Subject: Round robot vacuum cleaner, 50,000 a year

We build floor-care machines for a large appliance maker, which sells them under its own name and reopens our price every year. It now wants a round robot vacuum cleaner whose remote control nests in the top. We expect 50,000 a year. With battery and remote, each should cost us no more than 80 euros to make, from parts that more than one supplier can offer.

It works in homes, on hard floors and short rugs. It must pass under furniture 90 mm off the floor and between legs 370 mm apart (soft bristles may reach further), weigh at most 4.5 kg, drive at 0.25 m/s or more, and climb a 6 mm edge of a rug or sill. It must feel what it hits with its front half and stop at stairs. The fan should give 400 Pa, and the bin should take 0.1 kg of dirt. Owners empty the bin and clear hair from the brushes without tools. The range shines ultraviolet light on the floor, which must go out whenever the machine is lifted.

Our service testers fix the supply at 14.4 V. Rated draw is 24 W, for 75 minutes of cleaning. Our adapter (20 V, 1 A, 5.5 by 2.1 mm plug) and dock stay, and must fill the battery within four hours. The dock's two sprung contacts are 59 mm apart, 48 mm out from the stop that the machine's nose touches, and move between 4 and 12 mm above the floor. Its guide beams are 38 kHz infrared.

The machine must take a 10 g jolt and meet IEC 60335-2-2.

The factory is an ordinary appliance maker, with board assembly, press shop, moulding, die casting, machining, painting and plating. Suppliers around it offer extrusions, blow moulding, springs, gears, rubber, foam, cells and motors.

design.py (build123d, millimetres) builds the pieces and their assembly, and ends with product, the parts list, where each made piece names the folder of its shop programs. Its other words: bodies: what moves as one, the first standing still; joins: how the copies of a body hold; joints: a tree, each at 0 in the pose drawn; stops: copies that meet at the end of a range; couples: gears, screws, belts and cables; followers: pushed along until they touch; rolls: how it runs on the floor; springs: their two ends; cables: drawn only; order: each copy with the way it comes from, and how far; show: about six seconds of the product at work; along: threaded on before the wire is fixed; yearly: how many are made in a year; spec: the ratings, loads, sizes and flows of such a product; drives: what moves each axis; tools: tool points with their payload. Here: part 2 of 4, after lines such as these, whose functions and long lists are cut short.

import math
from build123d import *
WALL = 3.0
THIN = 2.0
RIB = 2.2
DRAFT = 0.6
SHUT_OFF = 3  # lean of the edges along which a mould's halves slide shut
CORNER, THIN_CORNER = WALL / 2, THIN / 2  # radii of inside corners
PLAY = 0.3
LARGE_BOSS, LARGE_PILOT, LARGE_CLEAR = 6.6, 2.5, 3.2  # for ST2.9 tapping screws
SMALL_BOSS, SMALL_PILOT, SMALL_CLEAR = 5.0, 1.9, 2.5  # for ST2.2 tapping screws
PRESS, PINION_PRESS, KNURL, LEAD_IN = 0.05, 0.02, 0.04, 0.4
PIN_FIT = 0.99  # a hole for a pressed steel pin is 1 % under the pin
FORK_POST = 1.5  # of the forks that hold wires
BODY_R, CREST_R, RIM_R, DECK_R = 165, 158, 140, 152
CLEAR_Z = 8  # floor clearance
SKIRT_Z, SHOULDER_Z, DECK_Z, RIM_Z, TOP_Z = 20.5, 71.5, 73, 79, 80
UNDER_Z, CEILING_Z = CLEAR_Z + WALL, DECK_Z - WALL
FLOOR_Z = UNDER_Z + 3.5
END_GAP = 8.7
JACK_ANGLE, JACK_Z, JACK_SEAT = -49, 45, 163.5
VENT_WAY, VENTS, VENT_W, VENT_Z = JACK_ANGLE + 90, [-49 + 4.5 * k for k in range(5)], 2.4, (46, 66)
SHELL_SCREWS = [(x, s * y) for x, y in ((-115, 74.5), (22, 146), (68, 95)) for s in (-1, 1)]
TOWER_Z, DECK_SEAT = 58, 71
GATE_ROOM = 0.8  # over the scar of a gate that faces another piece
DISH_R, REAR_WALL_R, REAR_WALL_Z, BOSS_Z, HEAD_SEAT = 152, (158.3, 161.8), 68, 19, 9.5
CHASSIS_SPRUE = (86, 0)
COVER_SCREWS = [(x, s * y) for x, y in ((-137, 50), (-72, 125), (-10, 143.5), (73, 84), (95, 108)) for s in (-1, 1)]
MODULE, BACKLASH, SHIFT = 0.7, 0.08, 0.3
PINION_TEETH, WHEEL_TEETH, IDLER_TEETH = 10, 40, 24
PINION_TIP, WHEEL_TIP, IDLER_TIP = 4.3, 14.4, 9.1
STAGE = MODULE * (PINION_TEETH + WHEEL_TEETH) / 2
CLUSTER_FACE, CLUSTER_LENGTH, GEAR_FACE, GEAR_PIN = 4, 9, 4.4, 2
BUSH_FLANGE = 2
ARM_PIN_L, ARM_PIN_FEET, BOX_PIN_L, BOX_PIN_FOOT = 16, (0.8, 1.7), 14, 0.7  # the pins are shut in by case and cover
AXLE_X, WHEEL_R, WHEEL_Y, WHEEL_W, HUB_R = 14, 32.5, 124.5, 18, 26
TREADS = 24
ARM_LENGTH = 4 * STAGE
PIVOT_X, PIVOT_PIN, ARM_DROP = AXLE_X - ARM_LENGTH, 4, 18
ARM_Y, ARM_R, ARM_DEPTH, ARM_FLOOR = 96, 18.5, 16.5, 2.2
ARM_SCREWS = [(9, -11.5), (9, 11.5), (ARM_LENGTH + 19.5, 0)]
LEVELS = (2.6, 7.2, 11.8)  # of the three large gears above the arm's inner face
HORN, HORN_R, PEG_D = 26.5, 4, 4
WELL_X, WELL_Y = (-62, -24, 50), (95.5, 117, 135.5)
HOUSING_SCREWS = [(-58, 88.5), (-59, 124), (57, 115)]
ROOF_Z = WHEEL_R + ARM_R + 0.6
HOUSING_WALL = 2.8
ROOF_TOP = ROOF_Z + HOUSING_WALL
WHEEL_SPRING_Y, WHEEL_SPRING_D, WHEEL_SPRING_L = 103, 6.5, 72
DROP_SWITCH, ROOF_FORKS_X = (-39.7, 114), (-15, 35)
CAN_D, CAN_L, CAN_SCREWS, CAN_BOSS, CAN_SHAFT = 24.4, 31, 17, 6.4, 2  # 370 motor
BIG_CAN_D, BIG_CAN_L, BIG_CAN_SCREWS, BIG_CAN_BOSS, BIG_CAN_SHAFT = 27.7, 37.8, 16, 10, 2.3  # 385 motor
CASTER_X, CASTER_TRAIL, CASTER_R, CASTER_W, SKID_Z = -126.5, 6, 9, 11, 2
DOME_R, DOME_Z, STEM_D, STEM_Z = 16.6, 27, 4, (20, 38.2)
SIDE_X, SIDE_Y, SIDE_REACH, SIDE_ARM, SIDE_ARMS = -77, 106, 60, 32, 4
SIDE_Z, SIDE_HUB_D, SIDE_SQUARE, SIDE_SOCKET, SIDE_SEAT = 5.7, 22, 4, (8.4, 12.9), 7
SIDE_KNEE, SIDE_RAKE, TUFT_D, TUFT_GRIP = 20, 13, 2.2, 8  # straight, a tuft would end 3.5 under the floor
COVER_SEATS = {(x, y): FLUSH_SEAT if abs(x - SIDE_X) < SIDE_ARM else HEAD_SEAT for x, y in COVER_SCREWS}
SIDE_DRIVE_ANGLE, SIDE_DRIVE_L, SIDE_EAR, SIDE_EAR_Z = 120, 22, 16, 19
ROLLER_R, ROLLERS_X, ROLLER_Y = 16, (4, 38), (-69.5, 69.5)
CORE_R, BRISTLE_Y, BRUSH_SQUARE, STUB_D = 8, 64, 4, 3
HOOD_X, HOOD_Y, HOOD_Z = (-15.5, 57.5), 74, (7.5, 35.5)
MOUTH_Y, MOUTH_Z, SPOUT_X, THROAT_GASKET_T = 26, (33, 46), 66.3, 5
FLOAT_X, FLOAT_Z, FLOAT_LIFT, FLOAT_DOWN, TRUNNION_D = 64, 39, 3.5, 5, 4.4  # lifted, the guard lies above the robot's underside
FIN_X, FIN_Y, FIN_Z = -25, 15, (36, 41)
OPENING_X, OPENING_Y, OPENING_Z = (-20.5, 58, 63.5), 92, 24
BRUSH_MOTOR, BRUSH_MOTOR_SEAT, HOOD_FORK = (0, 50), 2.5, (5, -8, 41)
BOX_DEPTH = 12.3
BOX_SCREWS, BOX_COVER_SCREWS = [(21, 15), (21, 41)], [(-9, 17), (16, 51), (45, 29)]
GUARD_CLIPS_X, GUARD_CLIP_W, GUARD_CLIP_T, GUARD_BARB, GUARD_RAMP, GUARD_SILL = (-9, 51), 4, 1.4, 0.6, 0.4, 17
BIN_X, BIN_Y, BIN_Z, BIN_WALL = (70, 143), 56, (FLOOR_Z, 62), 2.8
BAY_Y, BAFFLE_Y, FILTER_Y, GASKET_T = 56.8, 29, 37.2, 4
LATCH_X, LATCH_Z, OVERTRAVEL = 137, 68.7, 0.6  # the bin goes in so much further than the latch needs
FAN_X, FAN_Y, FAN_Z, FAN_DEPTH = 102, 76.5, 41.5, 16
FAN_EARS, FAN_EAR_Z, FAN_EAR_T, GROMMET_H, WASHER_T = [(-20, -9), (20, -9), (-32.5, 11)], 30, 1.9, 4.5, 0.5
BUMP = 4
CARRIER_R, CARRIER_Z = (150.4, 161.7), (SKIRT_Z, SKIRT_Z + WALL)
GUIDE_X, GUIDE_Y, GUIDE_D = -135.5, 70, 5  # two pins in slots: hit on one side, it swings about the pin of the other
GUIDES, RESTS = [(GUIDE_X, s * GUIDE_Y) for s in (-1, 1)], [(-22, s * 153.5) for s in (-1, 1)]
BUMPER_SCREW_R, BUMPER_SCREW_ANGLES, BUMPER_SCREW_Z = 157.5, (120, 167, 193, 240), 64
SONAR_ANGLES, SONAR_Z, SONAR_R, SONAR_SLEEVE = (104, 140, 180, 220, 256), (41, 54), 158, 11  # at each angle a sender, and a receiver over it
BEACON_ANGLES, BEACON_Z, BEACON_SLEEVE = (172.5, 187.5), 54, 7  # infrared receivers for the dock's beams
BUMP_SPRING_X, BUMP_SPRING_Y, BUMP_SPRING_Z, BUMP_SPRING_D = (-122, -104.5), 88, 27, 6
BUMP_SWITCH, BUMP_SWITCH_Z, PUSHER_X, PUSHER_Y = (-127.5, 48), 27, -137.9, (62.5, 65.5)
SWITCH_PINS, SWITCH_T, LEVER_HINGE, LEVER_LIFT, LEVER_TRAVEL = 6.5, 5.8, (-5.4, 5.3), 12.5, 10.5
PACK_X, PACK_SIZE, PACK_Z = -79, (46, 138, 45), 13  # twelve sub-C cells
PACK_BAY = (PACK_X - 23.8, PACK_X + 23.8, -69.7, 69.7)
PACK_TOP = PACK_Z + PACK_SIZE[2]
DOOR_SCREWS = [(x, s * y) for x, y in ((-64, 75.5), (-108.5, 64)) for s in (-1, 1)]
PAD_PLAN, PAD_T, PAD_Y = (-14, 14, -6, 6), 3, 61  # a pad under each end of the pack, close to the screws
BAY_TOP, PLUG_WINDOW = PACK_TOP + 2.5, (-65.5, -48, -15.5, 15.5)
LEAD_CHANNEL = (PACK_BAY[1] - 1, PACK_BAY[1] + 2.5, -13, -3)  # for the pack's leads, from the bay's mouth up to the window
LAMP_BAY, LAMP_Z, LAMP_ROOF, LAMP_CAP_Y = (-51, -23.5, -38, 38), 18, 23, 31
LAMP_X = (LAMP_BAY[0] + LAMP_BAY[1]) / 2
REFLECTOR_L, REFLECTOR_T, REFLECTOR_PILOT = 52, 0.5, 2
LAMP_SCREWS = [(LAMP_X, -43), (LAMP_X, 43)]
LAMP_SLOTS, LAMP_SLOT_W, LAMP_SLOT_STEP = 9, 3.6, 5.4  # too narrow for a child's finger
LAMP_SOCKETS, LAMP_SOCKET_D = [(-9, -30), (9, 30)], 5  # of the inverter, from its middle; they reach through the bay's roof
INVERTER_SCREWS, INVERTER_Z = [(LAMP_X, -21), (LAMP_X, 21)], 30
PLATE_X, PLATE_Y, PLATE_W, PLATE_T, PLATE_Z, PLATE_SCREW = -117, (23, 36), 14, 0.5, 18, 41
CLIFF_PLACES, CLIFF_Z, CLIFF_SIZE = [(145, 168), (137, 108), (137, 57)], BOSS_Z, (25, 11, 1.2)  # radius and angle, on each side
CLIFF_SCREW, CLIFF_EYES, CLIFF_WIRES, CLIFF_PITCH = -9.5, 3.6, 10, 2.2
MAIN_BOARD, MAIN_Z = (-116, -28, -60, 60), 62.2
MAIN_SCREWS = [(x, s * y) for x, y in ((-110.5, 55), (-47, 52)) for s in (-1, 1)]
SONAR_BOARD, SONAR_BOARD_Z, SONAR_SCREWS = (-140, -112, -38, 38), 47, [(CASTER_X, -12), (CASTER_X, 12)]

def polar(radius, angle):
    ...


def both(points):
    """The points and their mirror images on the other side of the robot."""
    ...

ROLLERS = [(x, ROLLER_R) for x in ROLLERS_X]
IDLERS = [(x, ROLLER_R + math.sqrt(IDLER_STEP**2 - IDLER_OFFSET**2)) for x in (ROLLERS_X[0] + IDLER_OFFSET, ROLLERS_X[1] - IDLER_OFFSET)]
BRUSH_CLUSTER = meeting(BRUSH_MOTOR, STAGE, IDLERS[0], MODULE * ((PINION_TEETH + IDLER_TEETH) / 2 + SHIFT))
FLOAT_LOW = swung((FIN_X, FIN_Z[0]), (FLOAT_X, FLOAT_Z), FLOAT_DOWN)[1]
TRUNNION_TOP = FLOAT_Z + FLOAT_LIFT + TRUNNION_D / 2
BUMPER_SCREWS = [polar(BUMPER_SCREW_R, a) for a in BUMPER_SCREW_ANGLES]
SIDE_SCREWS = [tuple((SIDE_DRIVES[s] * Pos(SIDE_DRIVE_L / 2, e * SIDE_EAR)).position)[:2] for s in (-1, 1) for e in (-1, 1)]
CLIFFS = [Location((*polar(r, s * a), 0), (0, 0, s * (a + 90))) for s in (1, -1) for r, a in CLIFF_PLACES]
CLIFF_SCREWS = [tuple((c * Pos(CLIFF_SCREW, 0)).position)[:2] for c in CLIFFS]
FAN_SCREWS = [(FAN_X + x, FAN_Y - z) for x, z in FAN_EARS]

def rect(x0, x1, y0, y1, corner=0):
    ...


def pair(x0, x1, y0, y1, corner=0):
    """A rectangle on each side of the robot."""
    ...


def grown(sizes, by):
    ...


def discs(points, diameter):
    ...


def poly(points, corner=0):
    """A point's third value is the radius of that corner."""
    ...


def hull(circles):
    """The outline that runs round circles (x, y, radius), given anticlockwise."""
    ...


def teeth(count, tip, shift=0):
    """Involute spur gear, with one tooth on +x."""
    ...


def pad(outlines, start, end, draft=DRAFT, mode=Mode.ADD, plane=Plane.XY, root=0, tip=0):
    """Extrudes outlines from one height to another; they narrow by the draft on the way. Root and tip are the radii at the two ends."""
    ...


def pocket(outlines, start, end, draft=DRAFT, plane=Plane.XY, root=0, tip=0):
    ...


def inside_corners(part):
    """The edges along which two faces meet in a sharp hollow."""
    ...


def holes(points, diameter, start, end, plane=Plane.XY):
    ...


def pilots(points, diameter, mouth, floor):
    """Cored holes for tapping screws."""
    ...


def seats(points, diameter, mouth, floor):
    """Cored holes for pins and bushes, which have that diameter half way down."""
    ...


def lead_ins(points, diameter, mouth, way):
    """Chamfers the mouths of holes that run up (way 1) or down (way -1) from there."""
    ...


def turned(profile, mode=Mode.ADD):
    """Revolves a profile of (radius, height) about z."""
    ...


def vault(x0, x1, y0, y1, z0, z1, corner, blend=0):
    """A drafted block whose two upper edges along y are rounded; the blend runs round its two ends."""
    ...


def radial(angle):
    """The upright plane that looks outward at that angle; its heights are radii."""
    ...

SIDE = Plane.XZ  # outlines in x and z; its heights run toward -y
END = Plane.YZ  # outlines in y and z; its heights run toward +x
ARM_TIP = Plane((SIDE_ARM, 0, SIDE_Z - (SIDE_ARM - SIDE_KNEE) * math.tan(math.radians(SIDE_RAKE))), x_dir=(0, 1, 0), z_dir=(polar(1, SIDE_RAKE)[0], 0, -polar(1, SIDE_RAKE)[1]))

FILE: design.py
def make_tuft():
    """As it lies, bent by the floor."""
    with BuildPart() as tuft:
        with BuildSketch(ARM_TIP.offset(1.5)):
            Circle(TUFT_D / 2)
        for reach, half in ((SIDE_ARM + 10, 1.8), (SIDE_REACH, 3.2)):
            with BuildSketch(END.offset(reach)):
                with Locations((0, 1)):
                    Ellipse(half, 1)
        loft(ruled=True)
        pad(discs([(0, 0)], TUFT_D), -TUFT_GRIP, 1.5, 0, plane=ARM_TIP)
    return tuft.part


# The chassis and what is fixed to it
def dish(rim, top):
    """Floor and sloping edge, out to that radius."""
    return [(0, UNDER_Z), (DISH_R, UNDER_Z), (rim, 19), (rim - 0.02, top), (rim - 3.2, top), (rim - 3.3, 19.6), (DISH_R - 1, FLOOR_Z, 4), (0, FLOOR_Z)]


def well_plan(side, grow=0, corner=0):
    """The opening of one wheel module."""
    (front, step, back), (inner, middle, outer) = WELL_X, WELL_Y
    points = [(front - grow, inner - grow), (back + grow, inner - grow), (back + grow, outer + grow), (step - grow, outer + grow), (step - grow, middle + grow), (front - grow, middle + grow)]
    return poly([(x, side * y) for x, y in points], corner)


def brush_opening(grow=0, radius=0):
    front, corner, back = OPENING_X
    side = [(front - grow, OPENING_Y + grow / 2), (corner + grow, OPENING_Y + grow / 2), (corner + grow, HOOD_Y + 0.6 + grow), (back + grow, HOOD_Y + 0.6 + grow)]
    return poly(side + [(x, -y) for x, y in side[::-1]], radius)


def hatch_plan(opening, screws, grow):
    """A cover over an opening, with an ear for each screw."""
    ahead = [rect(x - 5 - grow, x + 10, y - 6 - grow, y + 6 + grow, 2) for x, y in screws if x < opening[0]]
    beside = [rect(x - 6 - grow, x + 6 + grow, y - math.copysign(10, y), y + math.copysign(5 + grow, y), 2) for x, y in screws if x > opening[0]]
    return [rect(*grown(opening, grow), 2)] + ahead + beside


DOOR_PLAN, GUARD_PLAN = grown(PACK_BAY, 1.5), grown(LAMP_BAY, -0.3)
PLATE_WINDOW = (PLATE_X - PLATE_W / 2 - 0.2, PLATE_X + PLATE_W / 2 + 0.2, PLATE_Y[0] - 0.2, PLATE_Y[1] + 0.2)
MOTOR_NOTCH = (PIVOT_X + STAGE - 14, PIVOT_X + STAGE + 14, WELL_Y[0] - 6, WELL_Y[0] + 2.5)


def chassis_hollows():
    """The bays, wells and windows that are open to the floor."""
    with BuildPart() as hollows:
        pad(rect(*PACK_BAY, 2), UNDER_Z, PACK_TOP, tip=(BAY_TOP - PACK_TOP) / 2)
        pad(rect(*LEAD_CHANNEL, 0.5), UNDER_Z, FLOAT_LOW)
        pad(rect(*LAMP_BAY, 2), UNDER_Z, LAMP_ROOF, tip=CORNER)
        pad(discs([(CASTER_X, 0)], 2 * DOME_R), UNDER_Z, DOME_Z, tip=CORNER)
        pad([well_plan(s, 0, CORNER) for s in (-1, 1)], UNDER_Z, WHEEL_R)
        pad(brush_opening(0, CORNER), UNDER_Z, OPENING_Z)
        pad(discs(SHELL_SCREWS, 7.3), UNDER_Z, TOWER_Z - WALL)
        pad([hull([(x, y, 2.5), (x + math.copysign(2, PACK_X - x), y, 2.5)]) for x, y in MAIN_SCREWS], UNDER_Z, MAIN_Z - 8)
        pad([c * rect(*grown((x, x, 0, 0), half)) for c in CLIFFS for x, half in ((-CLIFF_EYES, 3.2), (CLIFF_EYES, 2.6))], UNDER_Z, CLIFF_Z)
        pad(pair(*PLATE_WINDOW) + [discs(both([(SIDE_X, SIDE_Y)]), 10)], UNDER_Z, FLOOR_Z)
        pad(pair(BUMP_SPRING_X[1] - 4.3, BUMP_SPRING_X[1] + 1, BUMP_SPRING_Y - 2.6, BUMP_SPRING_Y + 2.6), UNDER_Z, BUMP_SPRING_Z - 1.3, SHUT_OFF)
        pad(discs(BUMPER_SCREWS, 5.6), UNDER_Z, SKIRT_Z)
    return hollows.part


def chassis_notches():
    """The way to the battery's plug, and the notches for the wheel motors."""
    with BuildPart() as notches:
        pad(rect(*PLUG_WINDOW), BAY_TOP, FLOAT_LOW, SHUT_OFF)
        pad(pair(*MOTOR_NOTCH), WHEEL_R, FLOOR_Z + 0.3, SHUT_OFF)
    return notches.part


CHASSIS_ROOM = [(0, UNDER_Z + 1), (DISH_R - 0.5, UNDER_Z + 1), (159.5, 18.6), (159.5, TOP_Z), (0, TOP_Z)]  # walls, ribs and bosses end inside the dish


def chassis_tub():
    """The dish with its rear wall, bays, wells and large ribs, blended into one another."""
    foot, (inner, outer) = FLOOR_Z - 0.5, REAR_WALL_R
    with BuildPart() as rear:  # its wall stands inside the top shell
        turned(dish(BODY_R - 1, SKIRT_Z)[:4] + [(outer, SKIRT_Z), (outer - 0.55, REAR_WALL_Z), (inner + 0.55, REAR_WALL_Z), (inner, 18.3, 6), (DISH_R - 1, FLOOR_Z, 4), (0, FLOOR_Z)])
        pad(poly([(11, UNDER_Z), (180, UNDER_Z), (180, REAR_WALL_Z), (13.6, REAR_WALL_Z), (13.1, SKIRT_Z), (11.1, SKIRT_Z)]), -180, 180, 0, Mode.INTERSECT, SIDE)
    with BuildPart() as front:
        turned(dish(BODY_R - 5, SKIRT_Z - PLAY))
        pocket(rect(12, 180, -180, 180), SKIRT_Z, UNDER_Z - 1, 0)
    with BuildPart() as tub:
        # battery bay with the main board's bosses, and lamp bay
        pad(rect(*grown(PACK_BAY, WALL), 5), foot, BAY_TOP)
        pad([hull([(x, y, 4.5), (x + math.copysign(10, PACK_X - x), y, 4.5)]) for x, y in MAIN_SCREWS], foot, BAY_TOP - 0.5, 1)
        pad(rect(LAMP_BAY[0] - 3, OPENING_X[0], LAMP_BAY[2] - WALL, LAMP_BAY[3] + WALL), foot, FLOAT_LOW)
        # wheel wells, the walls round the brush opening and the bin's bay
        pad([well_plan(s, WALL, WALL) for s in (-1, 1)], foot, WHEEL_R)
        pad(brush_opening(WALL, 2), foot, OPENING_Z)
        pad(pair(OPENING_X[0] - WALL, OPENING_X[0], FIN_Y + 6, WELL_Y[0] - 1), foot, 54)
        pad(rect(OPENING_X[2], 152, -BAY_Y - 3.4, -BAY_Y), foot, BIN_Z[1])
        # ribs
        pad([rect(x - 1.4, x + 1.4, y, -BAY_Y - 1) for x, y in ((82, -79.4), (101, -102.4), (120, -79.4))] + [rect(80.6, 160, -79.4, -76.6)], foot, 56)
        pad([rect(WELL_X[2] + 1, 160, -102.4, -99.6)] + pair(36 - 1.4, 36 + 1.4, WELL_Y[2] + 1, 160) + [Location((WELL_X[2] + 1, s * 128), s * 20) * rect(0, 40, -1.4, 1.4) for s in (-1, 1)], foot, 31)
        pad([rect(WELL_X[2] + 1, 160, 99.6, 102.4)] + [rect(x - 1.4, x + 1.4, FAN_Y + 2, 102.4) for x in (90.5, 112)], foot, 26)
        turned(CHASSIS_ROOM, Mode.INTERSECT)
        add([front.part, rear.part])
        in_bay = lambda edge: edge.center().X > OPENING_X[2] and abs(edge.center().Y) < BAY_Y + 0.5
        upright = lambda edge: edge.length > 6 and abs((edge % 0.5).Z) > 0.99 and math.hypot(edge.center().X, edge.center().Y) < DISH_R - 2
        fillet([edge for edge in inside_corners(tub.part) if upright(edge) and not in_bay(edge)], CORNER + 0.3)
        on_floor = lambda edge: abs(edge.center().Z - FLOOR_Z) < 0.01 and edge.length > 2
        fillet([edge for edge in inside_corners(tub.part) if on_floor(edge) and not in_bay(edge)], CORNER)
        pocket(pair(OPENING_X[0] - 2 * WALL, OPENING_X[0] + 1, OPENING_Y - 0.2, WELL_Y[0]), 54, WHEEL_R)  # room for the wheel housings
        pocket(rect(135, 175, -BAY_Y - 0.1, BAY_Y + 0.1), SKIRT_Z + 1, FLOOR_Z, SHUT_OFF)  # the bin's way out, and room for the fingers
        pocket(rect(DISH_R + 0.5, 175, -BAY_Y + 1, BAY_Y - 1), FLOOR_Z, UNDER_Z, 0)
        pocket(rect(135, 175, -BAY_Y - 1.1, BAY_Y + 1.6), REAR_WALL_Z, SKIRT_Z)
        pocket(Rot(0, 0, JACK_ANGLE) * rect(150, 170, -11, 11), REAR_WALL_Z, JACK_Z - 10)
        pocket(rect(125, 160, BAY_Y + 4, 88), REAR_WALL_Z, VENT_Z[0] - 3)
    return tub.part


def make_chassis():
    foot, half, root = FLOOR_Z - 0.5, RIB / 2, RIB / 2
    with BuildPart() as chassis:
        pad(discs([(CASTER_X, 0)], 2 * (DOME_R + 2.3)), FLOOR_Z, DOME_Z + WALL, root=root)  # caster dome
        pad(pair(BIN_X[0] - 5, BIN_X[0] + 0.5 - OVERTRAVEL, 34, 36), foot, FLOOR_Z + 2.5, 0)  # the bin's stops
        pad([rect(OPENING_X[2] + 1, 146, BIN_Y, BIN_Y + 2), rect(OPENING_X[2] + 1, 146, -BAY_Y - 1, 0.35 - BIN_Y)], foot, FLOOR_Z + 2.5, 0)  # its rails
        pad([rect(OPENING_X[2], BIN_X[0] + 1, BAY_Y, BAY_Y + 3.4), rect(139.5, 152, BAY_Y, BAY_Y + 3.4)], foot, BIN_Z[1])
        pad(pair(OPENING_X[1], FLOAT_X + 6, HOOD_Y + 0.5, HOOD_Y + 3.9), foot, TRUNNION_TOP)
        # small ribs
        pad([rect(x - half, x + half, s * (WELL_Y[2] + 1), s * 160) for x in (-2, 6) for s in (-1, 1)] + pair(-160, -116, GUIDE_Y - half, GUIDE_Y + half) + pair(-90 - half, -90 + half, 120, 135), foot, BOSS_Z)
        pad(pair(-112, PACK_BAY[0] - 0.5, 69.4, 71.9) + [rect(CASTER_X + DOME_R + 1, PACK_BAY[0] - 1, -half, half)], foot, DOME_Z)
        # towers and bosses
        pad(discs(SHELL_SCREWS, 12), FLOOR_Z, TOWER_Z, root=root)
        pad(discs(MAIN_SCREWS, 7), BAY_TOP - 0.5, MAIN_Z)
        pad(discs(both(HOUSING_SCREWS), LARGE_BOSS + 0.4) + rect(52, 55, 113.9, 116.1) + rect(52, 55, -116.1, -113.9), foot, WHEEL_R)
        pad(pair(-59.1, -56.9, 90.5, 93.5) + pair(-60.1, -57.9, 119, 122), foot, WHEEL_R - 3)
        pad(discs(SIDE_SCREWS + DOOR_SCREWS, LARGE_BOSS + 0.1), foot, SIDE_EAR_Z)
        pad(discs(FAN_SCREWS, LARGE_BOSS + 0.6), FLOOR_Z, FAN_EAR_Z - GROMMET_H / 2 - WASHER_T, root=root)
        pad(discs(CLIFF_SCREWS + LAMP_SCREWS + COVER_SCREWS, SMALL_BOSS + 0.1), foot, BOSS_Z)
        pad(discs(both([(PLATE_X, PLATE_SCREW)]), SMALL_BOSS + 0.1), foot, PLATE_Z)
        pad(discs(SONAR_SCREWS, SMALL_BOSS + 0.4), DOME_Z + 1, SONAR_BOARD_Z)
        pad(discs([(CASTER_X, 0)], 8.6), DOME_Z + 1, STEM_Z[1] - 0.2)
        pad(discs(INVERTER_SCREWS, SMALL_BOSS + 0.1), LAMP_ROOF + 1, INVERTER_Z)
        pad([c * rect(-8.4, 7.8, -4.8, 4.8, 1.5) for c in CLIFFS], foot, CLIFF_Z)
        # guides, spring seats and switch posts of the bumper
        pad([discs(GUIDES, GUIDE_D + 0.4)] + [rect(x - 4.5, x + 6.5, y - 1.6, y + 1.6) for x, y in GUIDES + RESTS] + [rect(x - 1.3, x + 1.3, y - 4.3, y + 4.3) for x, y in GUIDES + RESTS], foot, SKIRT_Z)
        pad(discs(GUIDES, GUIDE_D), SKIRT_Z, CARRIER_Z[1] - LEAD_IN, 0)
        pad(discs(GUIDES, GUIDE_D), CARRIER_Z[1] - LEAD_IN, CARRIER_Z[1], 45)
        pad(pair(BUMP_SPRING_X[1] - 0.15, BUMP_SPRING_X[1] + 2.5, BUMP_SPRING_Y - 5.5, BUMP_SPRING_Y + 5.5), foot, BUMP_SPRING_Z + 4)
        pad(pair(BUMP_SPRING_X[1] - 3, BUMP_SPRING_X[1] + 1, BUMP_SPRING_Y - 1.5, BUMP_SPRING_Y + 1.5), BUMP_SPRING_Z - 1.3, BUMP_SPRING_Z + 1.3, 0)
        pad(pair(BUMP_SWITCH[0] - 1.6, BUMP_SWITCH[0] + 1.6, BUMP_SWITCH[1] - 5.5, BUMP_SWITCH[1] + 5.5), foot, BUMP_SWITCH_Z)
        pad(discs(both([(BUMP_SWITCH[0], BUMP_SWITCH[1] + e * SWITCH_PINS / 2) for e in (-1, 1)]), 1.9), BUMP_SWITCH_Z, BUMP_SWITCH_Z + SWITCH_T - 0.8, 0)
        turned(CHASSIS_ROOM, Mode.INTERSECT)
        add(chassis_tub())
        add(chassis_hollows(), mode=Mode.SUBTRACT)
        # notches and holes from above
        add(chassis_notches(), mode=Mode.SUBTRACT)
        for s in (-1, 1):
            holes([(PIVOT_X, WHEEL_R)], PIVOT_PIN + 0.2, s * (WELL_Y[0] - 3.2), s * (WELL_Y[1] + 3.8), SIDE)
            pocket(hull([(FLOAT_X, FLOAT_Z, (TRUNNION_D + PLAY) / 2), (FLOAT_X, TRUNNION_TOP + 1, TRUNNION_D / 2 + 0.3)]), s * (HOOD_Y - 0.5), s * (HOOD_Y + 4), 0, SIDE)
        holes(SHELL_SCREWS, LARGE_CLEAR, TOWER_Z - WALL - 1, TOWER_Z)
        pilots(MAIN_SCREWS, LARGE_PILOT, MAIN_Z, MAIN_Z - 9)
        pilots(both(HOUSING_SCREWS), LARGE_PILOT, WHEEL_R, FLOOR_Z)
        pilots(FAN_SCREWS, LARGE_PILOT, FAN_EAR_Z, FLOOR_Z)
        holes(SIDE_SCREWS + DOOR_SCREWS, LARGE_PILOT, UNDER_Z, BOSS_Z)
        holes(CLIFF_SCREWS + LAMP_SCREWS + COVER_SCREWS + both([(PLATE_X, PLATE_SCREW)]), SMALL_PILOT, UNDER_Z, BOSS_Z)
        pilots(SONAR_SCREWS, SMALL_PILOT, SONAR_BOARD_Z, DOME_Z + WALL)
        holes(INVERTER_SCREWS, SMALL_PILOT, LAMP_ROOF + 1, INVERTER_Z)
        holes([(CASTER_X, 0)], STEM_D + 0.2, DOME_Z, STEM_Z[1])
        lead_ins([(CASTER_X, 0)], STEM_D + 0.2, STEM_Z[1] - 0.2, -1)
        pilots([(LAMP_X + x, y) for x, y in LAMP_SOCKETS], LAMP_SOCKET_D + 0.8, FLOAT_LOW, LAMP_ROOF)
    return chassis.part


def make_bottom_cover():
    with BuildPart() as cover:
        turned([(0, CLEAR_Z), (DISH_R - WALL + 0.5, CLEAR_Z), (DISH_R, UNDER_Z - 0.8), (DISH_R, UNDER_Z), (0, UNDER_Z)])
        hatches = hatch_plan(DOOR_PLAN, DOOR_SCREWS, PLAY) + hatch_plan(GUARD_PLAN, LAMP_SCREWS, PLAY)
        pocket(hatches + [well_plan(s) for s in (-1, 1)] + [brush_opening()] + pair(*PLATE_WINDOW), CLEAR_Z, UNDER_Z, 0)
        pocket([c * rect(-7.2, 7.2, -3.8, 3.8, 2) for c in CLIFFS], CLEAR_Z, UNDER_Z, 10)
        holes([(CASTER_X, 0)], 2 * DOME_R + 0.4, CLEAR_Z, UNDER_Z)
        holes(both([(SIDE_X, SIDE_Y)]), SIDE_HUB_D + 2, CLEAR_Z, UNDER_Z)
        pocket(discs([CHASSIS_SPRUE], 9), UNDER_Z, UNDER_Z - GATE_ROOM, 30)
        for point, seat in COVER_SEATS.items():
            holes([point], SMALL_BOSS, CLEAR_Z, seat)
        holes(COVER_SCREWS, SMALL_CLEAR, CLEAR_Z, UNDER_Z)
    return cover.part


def make_battery_door():
    with BuildPart() as door:
        pad(hatch_plan(DOOR_PLAN, DOOR_SCREWS, 0), CLEAR_Z, UNDER_Z, 0)
        pad(rect(*grown(PACK_BAY, -PLAY), 2), UNDER_Z, PACK_Z - 0.5, 0)
        pocket(rect(*grown(PACK_BAY, -2), 1), PACK_Z, UNDER_Z, 0)
        pocket([rect(PACK_X + x - 0.8, PACK_X + x + 0.8, -14, 14) for x in (-6, 0, 6)], CLEAR_Z, CLEAR_Z + 0.5, 0)  # finger grip
        holes(DOOR_SCREWS, LARGE_BOSS, CLEAR_Z, HEAD_SEAT)
        holes(DOOR_SCREWS, LARGE_CLEAR, CLEAR_Z, UNDER_Z)
    return door.part


def make_battery_pad():
    with BuildPart() as foam:
        pad(rect(*PAD_PLAN, 3), 0, PAD_T, 0)
    return foam.part


def make_lamp_guard():
    with BuildPart() as guard:
        pad(hatch_plan(GUARD_PLAN, LAMP_SCREWS, 0), CLEAR_Z, UNDER_Z, 0)
        pocket([Pos(LAMP_X, LAMP_SLOT_STEP * (k - (LAMP_SLOTS - 1) / 2)) * rect(*grown((-8, 8, -LAMP_SLOT_W / 2, LAMP_SLOT_W / 2), 0.1), 1.1) for k in range(LAMP_SLOTS)], UNDER_Z, CLEAR_Z, 2)
        pad(pair(LAMP_X - 8, LAMP_X + 8, LAMP_CAP_Y - 1, LAMP_CAP_Y + 1) + pair(LAMP_X - 4, LAMP_X + 4, LAMP_CAP_Y + 4.2, LAMP_CAP_Y + 6), UNDER_Z, LAMP_Z - 1)
        holes([(LAMP_X, LAMP_Z)], 10, -LAMP_CAP_Y - 2, LAMP_CAP_Y + 2, SIDE)
        holes(LAMP_SCREWS, SMALL_BOSS, CLEAR_Z, HEAD_SEAT)
        holes(LAMP_SCREWS, SMALL_CLEAR, CLEAR_Z, UNDER_Z)
    return guard.part


def strip_outline(start, heading, steps, thick):
    """Section of a bent strip: from its underside's start, flat lengths and bends (angle, inner radius) in turn."""
    under, over, point = [], [], Vector(start)
    normal = lambda angle: Vector(polar(1, angle + 90))
    for step in steps:
        if isinstance(step, tuple):
            angle, radius = step
            arm = radius + thick if angle > 0 else -radius
            centre = point + normal(heading) * arm
            path = [(centre - normal(heading + angle * f) * arm, heading + angle * f) for f in (0, 0.5, 1)]
        else:
            path = [(point, heading), (point + Vector(polar(step, heading)), heading)]
        under.append([p for p, _ in path])
        over.append([p + normal(a) * thick for p, a in path])
        point, heading = path[-1]
    with BuildSketch() as sketch:
        with BuildLine():
            for points in under + over + [[under[0][0], over[0][0]], [under[-1][-1], over[-1][-1]]]:
                (Line if len(points) == 2 else ThreePointArc)(*points)
        make_face()
    return sketch.sketch


PLATE_FACE_Z = CLEAR_Z - 0.5
PLATE_STEPS = [PLATE_Y[1] - PLATE_Y[0] - 2 * PLATE_T, (90, PLATE_T), PLATE_Z - PLATE_FACE_Z - 3 * PLATE_T, (-90, PLATE_T), 9]
PLATE_WIRE_X, PLATE_WIRE_D = 4.6, 1.6


def make_charging_plate():
    """Built from the inner edge of its contact face."""
    with BuildPart() as plate:
        pad(strip_outline((0, 0), 0, PLATE_STEPS, PLATE_T), -PLATE_W / 2, PLATE_W / 2, 0, plane=END)
        holes([(0, PLATE_SCREW - PLATE_Y[0])], SMALL_CLEAR, 5, 15)
        holes([(PLATE_WIRE_X, PLATE_SCREW - PLATE_Y[0])], PLATE_WIRE_D, 5, 15)  # for the wire
    return plate.part


REFLECTOR_WEB, REFLECTOR_WING, REFLECTOR_BEND = 8, 9, (45, 1)


def make_reflector():
    """A trough that opens upward as it lies here; its web is glued under the lamp bay's roof."""
    half = [REFLECTOR_WEB / 2, REFLECTOR_BEND, REFLECTOR_WING]
    with BuildPart() as reflector:
        pad(strip_outline((0, 0), 0, half, REFLECTOR_T), -REFLECTOR_L / 2, REFLECTOR_L / 2, 0, plane=END)
        mirror(about=Plane.XZ)
        holes([(0, 0)], REFLECTOR_PILOT, 0, REFLECTOR_T)
    return reflector.part


FORK_NOTCH = (5, 20, -CASTER_W / 2 - 1.2, CASTER_W / 2 + 1.2)


def make_caster_fork():
    cheek = CASTER_W / 2 + PLAY
    with BuildPart() as cheeks:  # their lower edges are skids that lead the roller onto a sill
        pad(pair(-11.5, CASTER_TRAIL + 5.5, cheek, cheek + 2.4), 20, SKID_Z)
        pad(poly([(-13, 21), (-13, CLEAR_Z + 1), (CASTER_TRAIL - 3, SKID_Z), (CASTER_TRAIL + 1, SKID_Z), (CASTER_TRAIL + 7, CLEAR_Z), (CASTER_TRAIL + 7, 21)]), -10, 10, 0, Mode.INTERSECT, SIDE)
    with BuildPart() as fork:
        pad(discs([(0, 0)], 2 * DOME_R - 2), CLEAR_Z + 2, 21.5, 3)
        fillet(fork.edges().group_by(Axis.Z)[-1], 3)
        pocket(discs([(0, 0)], 2 * DOME_R - 6), CLEAR_Z + 1, 19.3, 3)
        pocket(rect(*FORK_NOTCH), CLEAR_Z + 1, 19.3, SHUT_OFF)
        add(cheeks.part)
        pad(discs([(0, 0)], 8.4), 21, DOME_Z - 0.5)
        pad(discs([(0, 0)], 6.4), DOME_Z - 0.5, DOME_Z, 0)  # a small thrust face, greased, so that it swivels freely
        holes([(0, 0)], STEM_D * PIN_FIT, 18, DOME_Z)
        lead_ins([(0, 0)], STEM_D * PIN_FIT, DOME_Z, -1)
        holes([(CASTER_TRAIL, CASTER_R)], STUB_D * PIN_FIT, -DOME_R, DOME_R, SIDE)
    return fork.part


def make_caster_roller():
    half = CASTER_W / 2
    upper = [(STUB_D / 2 + 0.1, half), (3.2, half), (3.3, 1), (6.4, 1), (6.5, half), (CASTER_R - 1.2, half), (CASTER_R - 0.1, half - 2)]
    with BuildPart() as roller:
        turned(upper + [(CASTER_R, 0)] + [(r, -z) for r, z in upper[::-1]])
    return roller.part


STEM_LENGTH = STEM_Z[1] - STEM_Z[0]
STEM_PROFILE = [(0, 0), (STEM_D / 2 - 0.3, 0), (STEM_D / 2, 0.5), (STEM_D / 2, STEM_LENGTH), (3.5, STEM_LENGTH), (3.5, STEM_LENGTH + 1.2), (3.1, STEM_LENGTH + 1.6), (0, STEM_LENGTH + 1.6)]


def make_caster_stem():
    with BuildPart() as stem:
        turned(STEM_PROFILE)
    return stem.part


def peg_shafts():
    """Windows under the pegs of the bumper's springs."""
    with BuildPart() as shafts:
        pad(pair(BUMP_SPRING_X[0] - 0.5, BUMP_SPRING_X[0] + 6, BUMP_SPRING_Y - 2.2, BUMP_SPRING_Y + 2.2), CARRIER_Z[0], BUMP_SPRING_Z - 1.3, SHUT_OFF)
    return shafts.part

def make_bumper_carrier():
    low, high = CARRIER_Z
    inner, outer = CARRIER_R
    holders = [(a, SONAR_Z[0], SONAR_SLEEVE) for a in SONAR_ANGLES] + [(a, BEACON_Z, BEACON_SLEEVE) for a in BEACON_ANGLES]
    holder_top = SONAR_Z[1] + 5
    slots = lambda grow: [rect(*grown((x - BUMP, x, y - PLAY / 2, y + PLAY / 2), GUIDE_D / 2 + grow), 2.4 + grow) for x, y in GUIDES]
    with BuildPart() as wall:  # backs the bumper
        turned([(inner + 4, low), (outer, low), (outer, high), (outer - 0.45, BUMPER_SCREW_Z), (outer - 2.45, BUMPER_SCREW_Z), (outer - 2.9, high, CORNER), (inner + 4, high)])
        pocket(rect(-24, 180, -180, 180), BUMPER_SCREW_Z, low)
        pocket([Rot(0, 0, a) * rect(SONAR_R - 2, BODY_R, -sleeve / 2 - 2.5, sleeve / 2 + 2.5) for a, _, sleeve in holders], BUMPER_SCREW_Z, high)
    with BuildPart() as carrier:
        turned([(inner, low), (outer, low), (outer, high), (inner, high)])
        pocket([rect(-END_GAP - 1, 180, -180, 180), discs([(0, 0)], 2 * inner + 6) & rect(-180, 0, -48, 48)], low, high, 0)  # the second clears the cliff boards
        add(wall.part)
        pad([rect(*grown((x - BUMP, x, y, y), GUIDE_D / 2 + 2.4), 4.5) for x, y in GUIDES], low, high, 0)
        pad([rect(x - 10, x + 8, y - math.copysign(8.5, y), y, 2) for x, y in RESTS], low, high, 0)  # tongues, which stay under the top shell's wall
        pad(discs(BUMPER_SCREWS, 8.2), high, BUMPER_SCREW_Z)
        for a, z, sleeve in holders:
            pad(Rot(0, 0, a) * rect(SONAR_R - 1.4, SONAR_R + 1.6, -sleeve / 2 - 4, sleeve / 2 + 4), high, holder_top, root=THIN_CORNER)
            holes([(0, z)], sleeve, SONAR_R - 2, SONAR_R + 2, radial(a))
            pocket(Rot(0, 0, a) * rect(SONAR_R - 2, SONAR_R + 2, -sleeve / 2 - 0.22, sleeve / 2 + 0.22), holder_top, z)
        pad(pair(PUSHER_X - 8.6, PUSHER_X + 0.1, *PUSHER_Y), low, BUMP_SWITCH_Z + SWITCH_T)  # press the switches
        pocket(slots(0), low, high, 0)  # greased: their ends are the stops
        pocket(slots(LEAD_IN), low, low + LEAD_IN, 45)
        pad(pair(BUMP_SPRING_X[0] - 2.6, BUMP_SPRING_X[0] + 0.08, BUMP_SPRING_Y - 4, BUMP_SPRING_Y + 4), low, BUMP_SPRING_Z + 4)  # spring seats
        pad(pair(BUMP_SPRING_X[0] - 2, BUMP_SPRING_X[0] + 5, BUMP_SPRING_Y - 1.5, BUMP_SPRING_Y + 1.5), BUMP_SPRING_Z - 1.3, BUMP_SPRING_Z + 1.3, 0)
        add(peg_shafts(), mode=Mode.SUBTRACT)
        pocket(discs(BUMPER_SCREWS, 5.6), low, BUMPER_SCREW_Z - THIN)
        holes(BUMPER_SCREWS, SMALL_CLEAR, low, BUMPER_SCREW_Z)
    return carrier.part


# Wheel modules. The arm's pieces lie with the pivot at the origin and z outboard.
ARM_AXES = [(k * STAGE, 0) for k in (1, 2, 3, 4)]  # motor, two cluster gears, axle
ARM_WIDTH = ARM_DEPTH + THIN
NOSE = (WELL_Y[0] - ARM_Y + PLAY, WELL_Y[1] - ARM_Y - PLAY)


def arm_plan(grow):
    return hull([(STAGE, 0, ARM_R + grow), (ARM_LENGTH, 0, ARM_R + grow)])


def make_left_arm_case():
    with BuildPart() as case:
        pad(arm_plan(0), ARM_DEPTH, 0)
        pocket(arm_plan(-THIN), ARM_DEPTH, ARM_FLOOR, tip=THIN_CORNER)
        pad(discs(ARM_SCREWS[:2], SMALL_BOSS + 0.3), 0, ARM_DEPTH)
        pad(discs(ARM_SCREWS[2:], SMALL_BOSS + 0.3), ARM_DEPTH, 0)
        pad(discs([(0, 0)], 8.8), NOSE[0], NOSE[1])
        pad(hull([(0, HORN, HORN_R), (3, 8, 7)]), 3, 0, 0)
        pad(discs([(0, HORN)], PEG_D + 0.2), 3, ARM_DEPTH)  # takes the spring's hook, and presses the drop switch
        pad(discs([ARM_AXES[3]], 11.6), 1, LEVELS[1] - 0.7)
        pad(discs([ARM_AXES[2]], 5.2), 1, LEVELS[1] - 0.2)
        pad(discs([ARM_AXES[1]], 5.2), 1, LEVELS[0] - 0.1, 0)
        seats([ARM_AXES[3]], 8 - PRESS, LEVELS[1] - 0.7, LEVELS[1] - 4.7)  # sintered bush 4 x 8 x 4, shut in by the output gear
        lead_ins([ARM_AXES[3]], 8, LEVELS[1] - 0.7, -1)
        holes([ARM_AXES[3]], 5, 1.5, LEVELS[1])
        for axis, foot, mouth in zip(ARM_AXES[1:3], ARM_PIN_FEET, (LEVELS[0] - 0.1, LEVELS[1] - 0.2)):
            holes([axis], GEAR_PIN * PIN_FIT, foot, ARM_DEPTH)
            lead_ins([axis], GEAR_PIN * PIN_FIT, mouth, -1)
        holes([ARM_AXES[0]], CAN_BOSS + 0.1, 0, ARM_FLOOR)
        holes([(STAGE, e * CAN_SCREWS / 2) for e in (-1, 1)], LARGE_CLEAR, 0, ARM_FLOOR)
        holes([(STAGE, e * CAN_SCREWS / 2) for e in (-1, 1)], 6.2, THIN, ARM_FLOOR)
        holes([(0, 0)], PIVOT_PIN * PIN_FIT, NOSE[0], NOSE[0] + 6)
        pocket(discs([(0, 0)], PIVOT_PIN + 0.31), NOSE[1], NOSE[0] + 6)
        lead_ins([(0, 0)], PIVOT_PIN + PLAY, NOSE[1], -1)
        pilots(ARM_SCREWS, SMALL_PILOT, ARM_DEPTH, ARM_DEPTH - 10)
    return case.part


def make_right_arm_case():
    with BuildPart() as case:
        mirror(make_left_arm_case(), Plane.XZ)
    return case.part


def make_arm_cover():
    bush_seat = ARM_DEPTH + 8 - BUSH_FLANGE
    with BuildPart() as cover:
        pad([arm_plan(0), discs(ARM_SCREWS[2:], SMALL_BOSS + 0.6)], ARM_DEPTH, ARM_WIDTH, 0)
        pad(arm_plan(-THIN - 0.15), ARM_DEPTH, ARM_DEPTH - 1.2, 0)  # the lap that keeps the grease in
        pocket([arm_plan(-THIN - 1.25), discs(ARM_SCREWS, SMALL_BOSS + 0.6)], ARM_DEPTH - 1.2, ARM_DEPTH, 0)
        pad(discs([ARM_AXES[1]], 5.2), ARM_DEPTH, LEVELS[0] + CLUSTER_LENGTH + 0.2)
        pad(discs([ARM_AXES[3]], 16.4), ARM_WIDTH, bush_seat)
        holes([ARM_AXES[3]], 12 - PRESS, ARM_DEPTH, bush_seat)  # sintered bush 8 x 12 x 8, pressed home on its flange
        lead_ins([ARM_AXES[3]], 12 - PRESS, bush_seat, -1)
        for axis, foot, mouth in zip(ARM_AXES[1:3], ARM_PIN_FEET, (LEVELS[0] + CLUSTER_LENGTH + 0.2, ARM_DEPTH)):
            holes([axis], GEAR_PIN + 0.1, 0, foot + ARM_PIN_L + 0.1)
            lead_ins([axis], GEAR_PIN + 0.1, mouth, 1)
        holes(ARM_SCREWS, SMALL_CLEAR, 0, ARM_WIDTH)
        holes([(0, 0)], 9, 0, ARM_WIDTH)
    return cover.part


def make_cluster_gear():
    with BuildPart() as gear:
        pad(teeth(WHEEL_TEETH, WHEEL_TIP, -SHIFT), 0, CLUSTER_FACE, 0)
        turned([(4.8, CLUSTER_FACE), (5, 2.2), (11, 2.2), (11.2, CLUSTER_FACE)], Mode.SUBTRACT)
        pad(teeth(PINION_TEETH, PINION_TIP, SHIFT), CLUSTER_FACE, CLUSTER_LENGTH, 0)
        holes([(0, 0)], GEAR_PIN + 0.15, 0, CLUSTER_LENGTH)
        lead_ins([(0, 0)], GEAR_PIN + 0.15, 0, 1)
        lead_ins([(0, 0)], GEAR_PIN + 0.15, CLUSTER_LENGTH, -1)
    return gear.part


AXLE_END = WHEEL_Y + 4 - ARM_Y - LEVELS[2]
AXLE_FLAT, AXLE_ACROSS = ARM_DEPTH + 8.3 - LEVELS[2], 6


def make_output_gear():
    with BuildPart() as gear:
        pad(teeth(WHEEL_TEETH, WHEEL_TIP, -SHIFT), 0, GEAR_FACE, 0)
        turned([(5.8, GEAR_FACE), (6, 2.4), (11, 2.4), (11.2, GEAR_FACE)], Mode.SUBTRACT)
        pad(discs([(0, 0)], 5.4), 0, LEVELS[1] - 0.5 - LEVELS[2])
        pad(discs([(0, 0)], 3.94), 0, LEVELS[1] - 4.7 - LEVELS[2])
        pad(discs([(0, 0)], 7.92), GEAR_FACE, AXLE_END)
        chamfer([gear.edges().group_by(Axis.Z)[end][0] for end in (0, -1)], LEAD_IN)
        pocket(pair(-5, 5, AXLE_ACROSS / 2 - 0.04, 5), AXLE_END, AXLE_FLAT)  # two flats drive the hub
        pocket(discs([(0, 0)], LARGE_PILOT), AXLE_END, LEVELS[1] - LEVELS[2])
    return gear.part


def pinion(bore):
    with BuildPart() as gear:
        pad(teeth(PINION_TEETH, PINION_TIP, SHIFT), 0, GEAR_FACE, 0)
        holes([(0, 0)], bore, 0, GEAR_FACE)
        chamfer(gear.faces().sort_by(Axis.Z)[0].inner_wires()[0].edges(), LEAD_IN)
    return gear.part


def make_wheel_pinion():
    return pinion(CAN_SHAFT)


def make_brush_pinion():
    return pinion(BIG_CAN_SHAFT - PINION_PRESS)


HUB_SEAT = AXLE_END + LEVELS[2] + ARM_Y - WHEEL_Y


def hub_rim():
    half = WHEEL_W / 2
    return [(HUB_R - 0.1, -half), (HUB_R, -1.5), (HUB_R + 1.2, -1.5), (HUB_R + 1.2, 1.5), (HUB_R, 1.5), (HUB_R - 0.1, half)]


def make_wheel_hub():
    half, nose = WHEEL_W / 2, AXLE_FLAT - AXLE_END + HUB_SEAT
    with BuildSketch() as socket:
        Circle(3.95)
        Rectangle(9, AXLE_ACROSS + 0.12, mode=Mode.INTERSECT)
    with BuildPart() as hub:
        turned(hub_rim() + [(4, half), (3.9, HUB_SEAT + THIN), (LARGE_CLEAR / 2, HUB_SEAT + THIN), (LARGE_CLEAR / 2, nose), (6, nose), (6.15, half - WALL), (HUB_R - WALL - 0.1, half - WALL), (HUB_R - WALL + 0.1, -half)])
        pad([Rot(0, 0, a) * rect(5, HUB_R - 2, -0.9, 0.9) for a in range(0, 360, 60)], half - THIN, -2)
        pocket(socket.sketch, nose, HUB_SEAT)
    return hub.part


def make_tyre():
    half = WHEEL_W / 2
    with BuildPart() as tyre:
        turned(hub_rim() + [(WHEEL_R - 1.2, half), (WHEEL_R - 0.12, half - 1.2), (WHEEL_R, 0), (WHEEL_R - 0.12, 1.2 - half), (WHEEL_R - 1.2, -half)])
        for way in (-1, 1):
            pocket([Rot(0, 0, 360 * (k + 0.5 + way / 4) / TREADS) * rect(WHEEL_R - 1.8, WHEEL_R + 2, -1.6, 1.6) for k in range(TREADS)], way * half, way * 0.8, 1)
    return tyre.part


SPRING_START = PIVOT_X + PEG_D / 2 + 0.05
SPRING_POST = SPRING_START + WHEEL_SPRING_L + 2.35
HORN_STOP = PIVOT_X + HORN * math.sin(math.radians(ARM_DROP)) + HORN_R + 0.05


def housing_body(grow, foot):
    """The housing's room, or with a wall's growth its outside."""
    (front, step, back), (inner, middle, outer) = WELL_X, WELL_Y
    with BuildPart() as body:
        pad(rect(front - grow, back + grow, inner - grow, middle + grow, 0 if grow else CORNER), foot, ROOF_Z + grow, tip=0 if grow else THIN_CORNER)
        add(vault(step - grow, back + grow, middle - 2.8 - grow, outer + grow, foot, 2 * WHEEL_R + 1.3 + grow, 27 + grow, 0 if grow else CORNER))
        if grow:
            fillet(inside_corners(body.part).filter_by(lambda edge: edge.center().X < back - 10 and edge.length > 10), CORNER)
    return body.part


def motor_arch():
    with BuildPart() as arch:
        pad(rect(*MOTOR_NOTCH), WHEEL_R, WHEEL_R + CAN_D / 2 + 1, SHUT_OFF)
    return arch.part


def make_right_wheel_housing():
    with BuildPart() as housing:
        add(housing_body(HOUSING_WALL, WHEEL_R))
        pad(discs(HOUSING_SCREWS, 8) + rect(52, 57, 111, 119) + rect(-62, -54, 88.5, 94) + rect(-63, -55, 118.5, 124), WHEEL_R, WHEEL_R + WALL, 0)
        add(housing_body(0, WHEEL_R - 0.01), mode=Mode.SUBTRACT)
        pad(rect(AXLE_X - 12, AXLE_X - 4, ARM_Y + ARM_DEPTH - 1, ARM_Y + ARM_DEPTH + 1.6), ROOF_Z + 0.5, WHEEL_R + ARM_R, 0)  # upper stop
        pocket(rect(WELL_X[0] + 0.4, HORN_STOP, WELL_Y[0] + 0.4, WELL_Y[1] - 0.4), ROOF_Z - 1, ROOF_TOP, 0)  # the horn's slot: its end is the lower stop
        add(motor_arch(), mode=Mode.SUBTRACT)
        holes([(PIVOT_X, WHEEL_R)], PIVOT_PIN + 0.2, 3.2 - WELL_Y[0], -WELL_Y[1] - 3.8, SIDE)  # the ears shut the pivot pin in
        pad(discs([(SPRING_POST, WHEEL_SPRING_Y)], 4.8), ROOF_TOP, WHEEL_R + HORN + 8)
        pad(rect(SPRING_POST, SPRING_POST + 12, WHEEL_SPRING_Y - 1.3, WHEEL_SPRING_Y + 1.3), ROOF_TOP, WHEEL_R + HORN - 0.6)  # braces the post, and seats the hook
        pad([rect(x - 2, x + 2, ARM_Y + e * 1.4, ARM_Y + e * (1.4 + FORK_POST)) for x in ROOF_FORKS_X for e in (-1, 1)], ROOF_TOP, ROOF_TOP + 5)  # keep the wires off the spring
        pad(discs([(DROP_SWITCH[0], DROP_SWITCH[1] + e * SWITCH_PINS / 2) for e in (-1, 1)], 1.9), ROOF_TOP, ROOF_TOP + SWITCH_T - 0.8, 0)
        holes(HOUSING_SCREWS, LARGE_CLEAR, WHEEL_R, WHEEL_R + WALL)
    return housing.part


def make_left_wheel_housing():
    with BuildPart() as housing:
        mirror(make_right_wheel_housing(), Plane.XZ)
    return housing.part


# Main brush module
THROAT_X, EAR_FOOT = 17, HOOD_Y - 4.5
FIN_PLAN, SPOUT_PLAN = (FIN_X - 2.5, ROLLERS_X[0], FIN_Y - 2.8, FIN_Y + 2.8), (HOOD_X[1] - 4, SPOUT_X + 2, -MOUTH_Y - 3.5, MOUTH_Y + 3.5)  # at the foot; their sides lean


def hood_room(grow, foot):
    """The brush chamber and the throat that narrows toward the bin; with a wall's growth, their outside."""
    x0, x1, end = HOOD_X[0] + THIN - grow, HOOD_X[1] - THIN + grow, HOOD_Y - THIN + grow
    side = [(THROAT_X + THIN - grow, BRISTLE_Y + grow), (THROAT_X + 8 + grow / 2, BRISTLE_Y + grow), (x1 - 0.6, MOUTH_Y + 1 + 1.4 * grow)]
    blend = 0 if grow else THIN_CORNER
    with BuildPart() as body:
        add(vault(x0, x1, -end, end, foot, HOOD_Z[1] - THIN + grow, ROLLER_R + 1 + grow, blend))
        pad(poly(side + [(x, -y) for x, y in side[::-1]], THIN + grow), foot, MOUTH_Z[1] + 0.3 + grow, tip=blend)
        if grow:
            fillet(inside_corners(body.part).filter_by(lambda edge: edge.center().Z > HOOD_Z[1] - 1), THIN_CORNER)
    return body.part


def clip_windows():
    """In both end walls, for the guard's clips."""
    half = GUARD_CLIP_W / 2 + 0.2
    with BuildPart() as windows:
        for s in (-1, 1):
            pad([rect(x - half, x + half, GUARD_SILL, GUARD_SILL + 2.6) for x in GUARD_CLIPS_X], s * (HOOD_Y + 0.5), s * (HOOD_Y - THIN - 0.5), plane=SIDE)
    return windows.part


def make_brush_hood():
    low, high = HOOD_Z
    with BuildPart() as ears:
        pad(pair(ROLLERS_X[1], FLOAT_X + 4.7, EAR_FOOT, HOOD_Y), low, FLOAT_Z + 4.5)
        pad(pair(ROLLERS_X[0], FLOAT_X + 8, EAR_FOOT, HOOD_Y + 3), low, FLOAT_Z + 5, SHUT_OFF, Mode.INTERSECT)
        pad(poly([(ROLLERS_X[1] + 2, low), (HOOD_X[1] + 0.1, low), (HOOD_X[1] + 0.7, 20), (FLOAT_X + 5, FLOAT_Z - 4), (FLOAT_X + 5, 50), (FLOAT_X - 3, 50), (ROLLERS_X[1] + 2, high - 1)]), -80, 80, 0, Mode.INTERSECT, SIDE)
    with BuildPart() as fins:  # they meet the stops
        pad(pair(*FIN_PLAN), low, FIN_Z[1], SHUT_OFF)
        pad(poly([(HOOD_X[0] - 0.1, low), (HOOD_X[0] - 1, FIN_Z[0]), (FIN_X, FIN_Z[0]), (FIN_X + 0.1, 42), (5, 42), (5, low)]), -20, 20, 0, Mode.INTERSECT, SIDE)
    with BuildPart() as apron:  # under the spout
        pad(rect(*SPOUT_PLAN), low, MOUTH_Z[0] - THIN, SHUT_OFF)
        pad(poly([(HOOD_X[1] - 1.5, low), (HOOD_X[1] + 0.1, low), (HOOD_X[1] + 0.4, MOUTH_Z[0] - THIN), (HOOD_X[1] - 1.5, MOUTH_Z[0] - THIN)]), -HOOD_Y, HOOD_Y, 0, Mode.INTERSECT, SIDE)
    with BuildPart() as hood:
        add(hood_room(THIN, low))
        add([ears.part, fins.part, apron.part])
        pad(rect(HOOD_X[1] - 3, SPOUT_X + 0.2, -MOUTH_Y - 2.3, MOUTH_Y + 2.3), MOUTH_Z[0] - THIN, MOUTH_Z[1] + 2.3)  # spout
        pad(rect(BOX_SCREWS[1][0] - 2.4, BOX_SCREWS[1][0] + 2.4, -HOOD_Y, -BRISTLE_Y - 1), high - 1, BOX_SCREWS[1][1] + 2.5)
        add(hood_room(0, low - 0.01), mode=Mode.SUBTRACT)
        pad(rect(BOX_SCREWS[0][0] - 2.4, BOX_SCREWS[0][0] + 2.4, -HOOD_Y + 1, -HOOD_Y + 6.5), high - 1, BOX_SCREWS[0][1] - 3)
        add(clip_windows(), mode=Mode.SUBTRACT)
        fork_x, fork_y, fork_z = HOOD_FORK  # holds the motor's leads
        pad(rect(fork_x - 1.4 - FORK_POST, fork_x + 1.4 + FORK_POST, fork_y - 1.2, fork_y + 1.2), high - 1, fork_z + 4)
        pocket(rect(fork_x - 1.4, fork_x + 1.4, fork_y - 2, fork_y + 2), fork_z + 4, fork_z - 1)
        for s in (-1, 1):
            pad(discs([(FLOAT_X, FLOAT_Z)], TRUNNION_D), s * (HOOD_Y - 1), s * (HOOD_Y + 4), 0, plane=SIDE)  # trunnions, run in silicone grease
        holes(ROLLERS, 14.2, HOOD_Y - 3, HOOD_Y + 1, SIDE)
        holes(BOX_SCREWS, SMALL_PILOT, HOOD_Y - 6, HOOD_Y + 1, SIDE)
        holes(ROLLERS, 2 * CORE_R + 1, 3 - HOOD_Y, -HOOD_Y - 1, SIDE)  # notches for the rollers' free ends
        pocket([rect(x - CORE_R - 0.6, x + CORE_R + 0.6, HOOD_Y - 3, HOOD_Y + 0.5) for x in ROLLERS_X], low, ROLLER_R)
        pocket(rect(-MOUTH_Y, MOUTH_Y, *MOUTH_Z, 1.5), SPOUT_X + 0.5, HOOD_X[1] - 4, DRAFT, END)
    return hood.part


def box_plan(grow):
    return hull([(x, z, r + grow) for (x, z), r in ((ROLLERS[0], 12), (ROLLERS[1], 12), (BOX_COVER_SCREWS[2], 4), (BRUSH_MOTOR, 14), (BRUSH_CLUSTER, 17.5), (BOX_COVER_SCREWS[0], 3.5))])


BOX_LEVEL = THIN + 0.4
WHEEL_PINION_Z, BRUSH_PINION_Z = ARM_FLOOR + 0.2, BOX_LEVEL + CLUSTER_LENGTH - CLUSTER_FACE - 0.2  # a flat punch presses each flush with its shaft's end
BRUSH_MOTOR_SCREWS = [(BRUSH_MOTOR[0] + e * BIG_CAN_SCREWS / 2, BRUSH_MOTOR[1]) for e in (-1, 1)]


def make_brush_gear_case():
    with BuildPart() as case:
        pad(box_plan(0), BOX_DEPTH, 0)
        pocket(box_plan(-THIN), BOX_DEPTH, THIN, tip=THIN_CORNER)
        pad(discs(BOX_COVER_SCREWS, SMALL_BOSS + 0.2), 1, BOX_DEPTH)
        pad(discs(IDLERS + [BRUSH_CLUSTER], 6), 1, BOX_LEVEL - 0.1, 0)
        pad(discs(IDLERS, 3.9), 1, BOX_LEVEL + GEAR_FACE, 0)  # studs of the idlers
        pad(discs(ROLLERS, 14), 0, BUSH_FLANGE - 4)
        pad(discs(BRUSH_MOTOR_SCREWS, 5.4), 1, BRUSH_MOTOR_SEAT, 0)
        holes(ROLLERS, 10 - PRESS, -4, THIN)  # sintered bushes 6 x 10 x 6, pressed home on their flanges
        lead_ins(ROLLERS, 10 - PRESS, BUSH_FLANGE - 4, 1)
        holes([BRUSH_CLUSTER], GEAR_PIN * PIN_FIT, BOX_PIN_FOOT, BOX_DEPTH)
        lead_ins([BRUSH_CLUSTER], GEAR_PIN * PIN_FIT, BOX_LEVEL - 0.1, -1)
        holes([BRUSH_MOTOR], BIG_CAN_BOSS + 0.1, 0, THIN)
        holes(BRUSH_MOTOR_SCREWS, 2.8, 0, BRUSH_MOTOR_SEAT)
        holes(BOX_SCREWS, SMALL_CLEAR, 0, THIN)
        pilots(BOX_COVER_SCREWS, SMALL_PILOT, BOX_DEPTH, THIN)
    return case.part


def make_brush_gear_cover():
    keep = BOX_LEVEL + GEAR_FACE + 0.2
    with BuildPart() as cover:
        pad(box_plan(0), BOX_DEPTH, BOX_DEPTH + THIN, 0)
        pad(discs(ROLLERS + [IDLERS[1], (IDLERS[0][0] + 5.5, IDLERS[0][1] - 1.5)], 4.4), BOX_DEPTH, keep)  # keep the gears on their studs
        pad(discs(ROLLERS, 2.4), keep, keep - 3, 0)
        pad(discs([BRUSH_CLUSTER], 5), BOX_LEVEL + CLUSTER_LENGTH + 0.2, BOX_DEPTH + THIN + 1.5, 0)
        holes([BRUSH_CLUSTER], GEAR_PIN + 0.1, 0, BOX_PIN_FOOT + BOX_PIN_L + 0.1)
        lead_ins([BRUSH_CLUSTER], GEAR_PIN + 0.1, BOX_LEVEL + CLUSTER_LENGTH + 0.2, 1)
        holes(BOX_COVER_SCREWS, SMALL_CLEAR, BOX_DEPTH, BOX_DEPTH + THIN)
    return cover.part


def make_idler_gear():
    with BuildPart() as gear:
        pad(teeth(IDLER_TEETH, IDLER_TIP), 0, GEAR_FACE, 0)
        holes([(0, 0)], 4.1, 0, GEAR_FACE)
        lead_ins([(0, 0)], 4.1, 0, 1)
    return gear.part


def make_brush_gear():
    shoulder = -BOX_LEVEL - 4.3
    with BuildPart() as gear:
        pad(teeth(IDLER_TEETH, IDLER_TIP), 0, GEAR_FACE, 0)
        pad(discs([(0, 0)], 5.86), 0, shoulder, 0)
        pad(rect(*grown((0, 0, 0, 0), BRUSH_SQUARE / 2)), shoulder, shoulder - 6.5)  # square drive of the roller
        holes([(0, 0)], 2.6, shoulder + 1.5, GEAR_FACE)
    return gear.part


GROOVE_W, GROOVE_DEPTH = 1.8, 2.8


def make_roller_core():
    """Lies along y: a cross of four grooved spines between discs."""
    near, far = ROLLER_Y
    with BuildPart() as disc:
        turned([(0, -0.9), (CORE_R - 0.4, -0.75), (CORE_R - 0.4, 0.75), (0, 0.9)])
    with BuildPart() as core:
        for way in (-1, 1):
            pad(rect(-CORE_R + 1, CORE_R - 1, near + 1, far - 1), 0, way * 0.9, 0)
            pad([rect(s * 4, s * CORE_R, near + 0.8, far - 0.8) for s in (-1, 1)], 0, way * 2, 1)
            pad(rect(-2.05, 2.05, near + 0.8, far - 0.8), 0, way * CORE_R, 1)
        add([Plane.XZ.offset(-y).location * disc.part for y in (near + 1.2, *range(-48, 49, 24), far - 1.2)])
        pad(discs([(0, 0)], 8.6), -near, -near - 8.5, 0, plane=SIDE)
        pad(discs([(0, 0)], 7), -far, 10.5 - far, 0, plane=SIDE)
        for angle in range(0, 360, 90):
            pocket(rect(-GROOVE_W / 2, GROOVE_W / 2, -BRISTLE_Y, BRISTLE_Y), CORE_R + 0.5, CORE_R - GROOVE_DEPTH, 0, Plane.XY.rotated((0, angle, 0)))
        pocket(rect(*grown((0, 0, 0, 0), BRUSH_SQUARE / 2 + 0.07)), -near, -near - 7.5, DRAFT, SIDE)
        holes([(0, 0)], STUB_D * PIN_FIT, -far, 9.5 - far, SIDE)
    return core.part


def make_bristle_row():
    count = 21
    step = 2 * (BRISTLE_Y - 0.2) / count
    tufts = [(step * (k - count / 2 + along), z) for k in range(count) for along, z in ((0.28, CORE_R), (0.06, ROLLER_R - 0.05), (0.94, ROLLER_R - 0.05), (0.72, CORE_R))]
    ends = [(BRISTLE_Y - 0.2, CORE_R), (BRISTLE_Y - 0.2, CORE_R - GROOVE_DEPTH), (0.2 - BRISTLE_Y, CORE_R - GROOVE_DEPTH), (0.2 - BRISTLE_Y, CORE_R)]
    with BuildPart() as row:
        pad(poly(tufts + ends), -0.85, 0.85, 0, plane=END)
    return row.part


def make_felt_washer():
    with BuildPart() as washer:
        pad(discs([(0, 0)], 12), 0, 1, 0)
        holes([(0, 0)], STUB_D + 0.1, 0, 1)
    return washer.part


CAP_Y = HOOD_Y + 0.1


def make_roller_cap():
    """z runs inboard from the hood's right end."""
    with BuildPart() as cap:
        pad(rect(ROLLERS_X[0] - 9.5, ROLLERS_X[1] + 9, HOOD_Z[0], ROLLER_R + 10, 3), 0, -THIN, 0)
        pad(discs(ROLLERS, 2 * CORE_R + 0.6), 0, 3.3)
        pocket(discs(ROLLERS, 2 * CORE_R - 3), 3.3, 0.1, 3)
        pad(discs(ROLLERS, 9.4), 0, 3.3, 2)
        seats(ROLLERS, 6 - PRESS, 3.3, -0.7)  # sintered bushes 3 x 6 x 4, shut in by the felt washers
        lead_ins(ROLLERS, 6, 3.3, -1)
        holes(ROLLERS, STUB_D + 1, -THIN, 0)
    return cap.part


CLIP_FACE = HOOD_Y - THIN - 0.2


def guard_clip_roots(inner=CLIP_FACE - 3):
    return [root for x in GUARD_CLIPS_X for root in pair(x - GUARD_CLIP_W / 2 - 0.2, x + GUARD_CLIP_W / 2 + 0.2, inner, HOOD_Y + 0.2)]
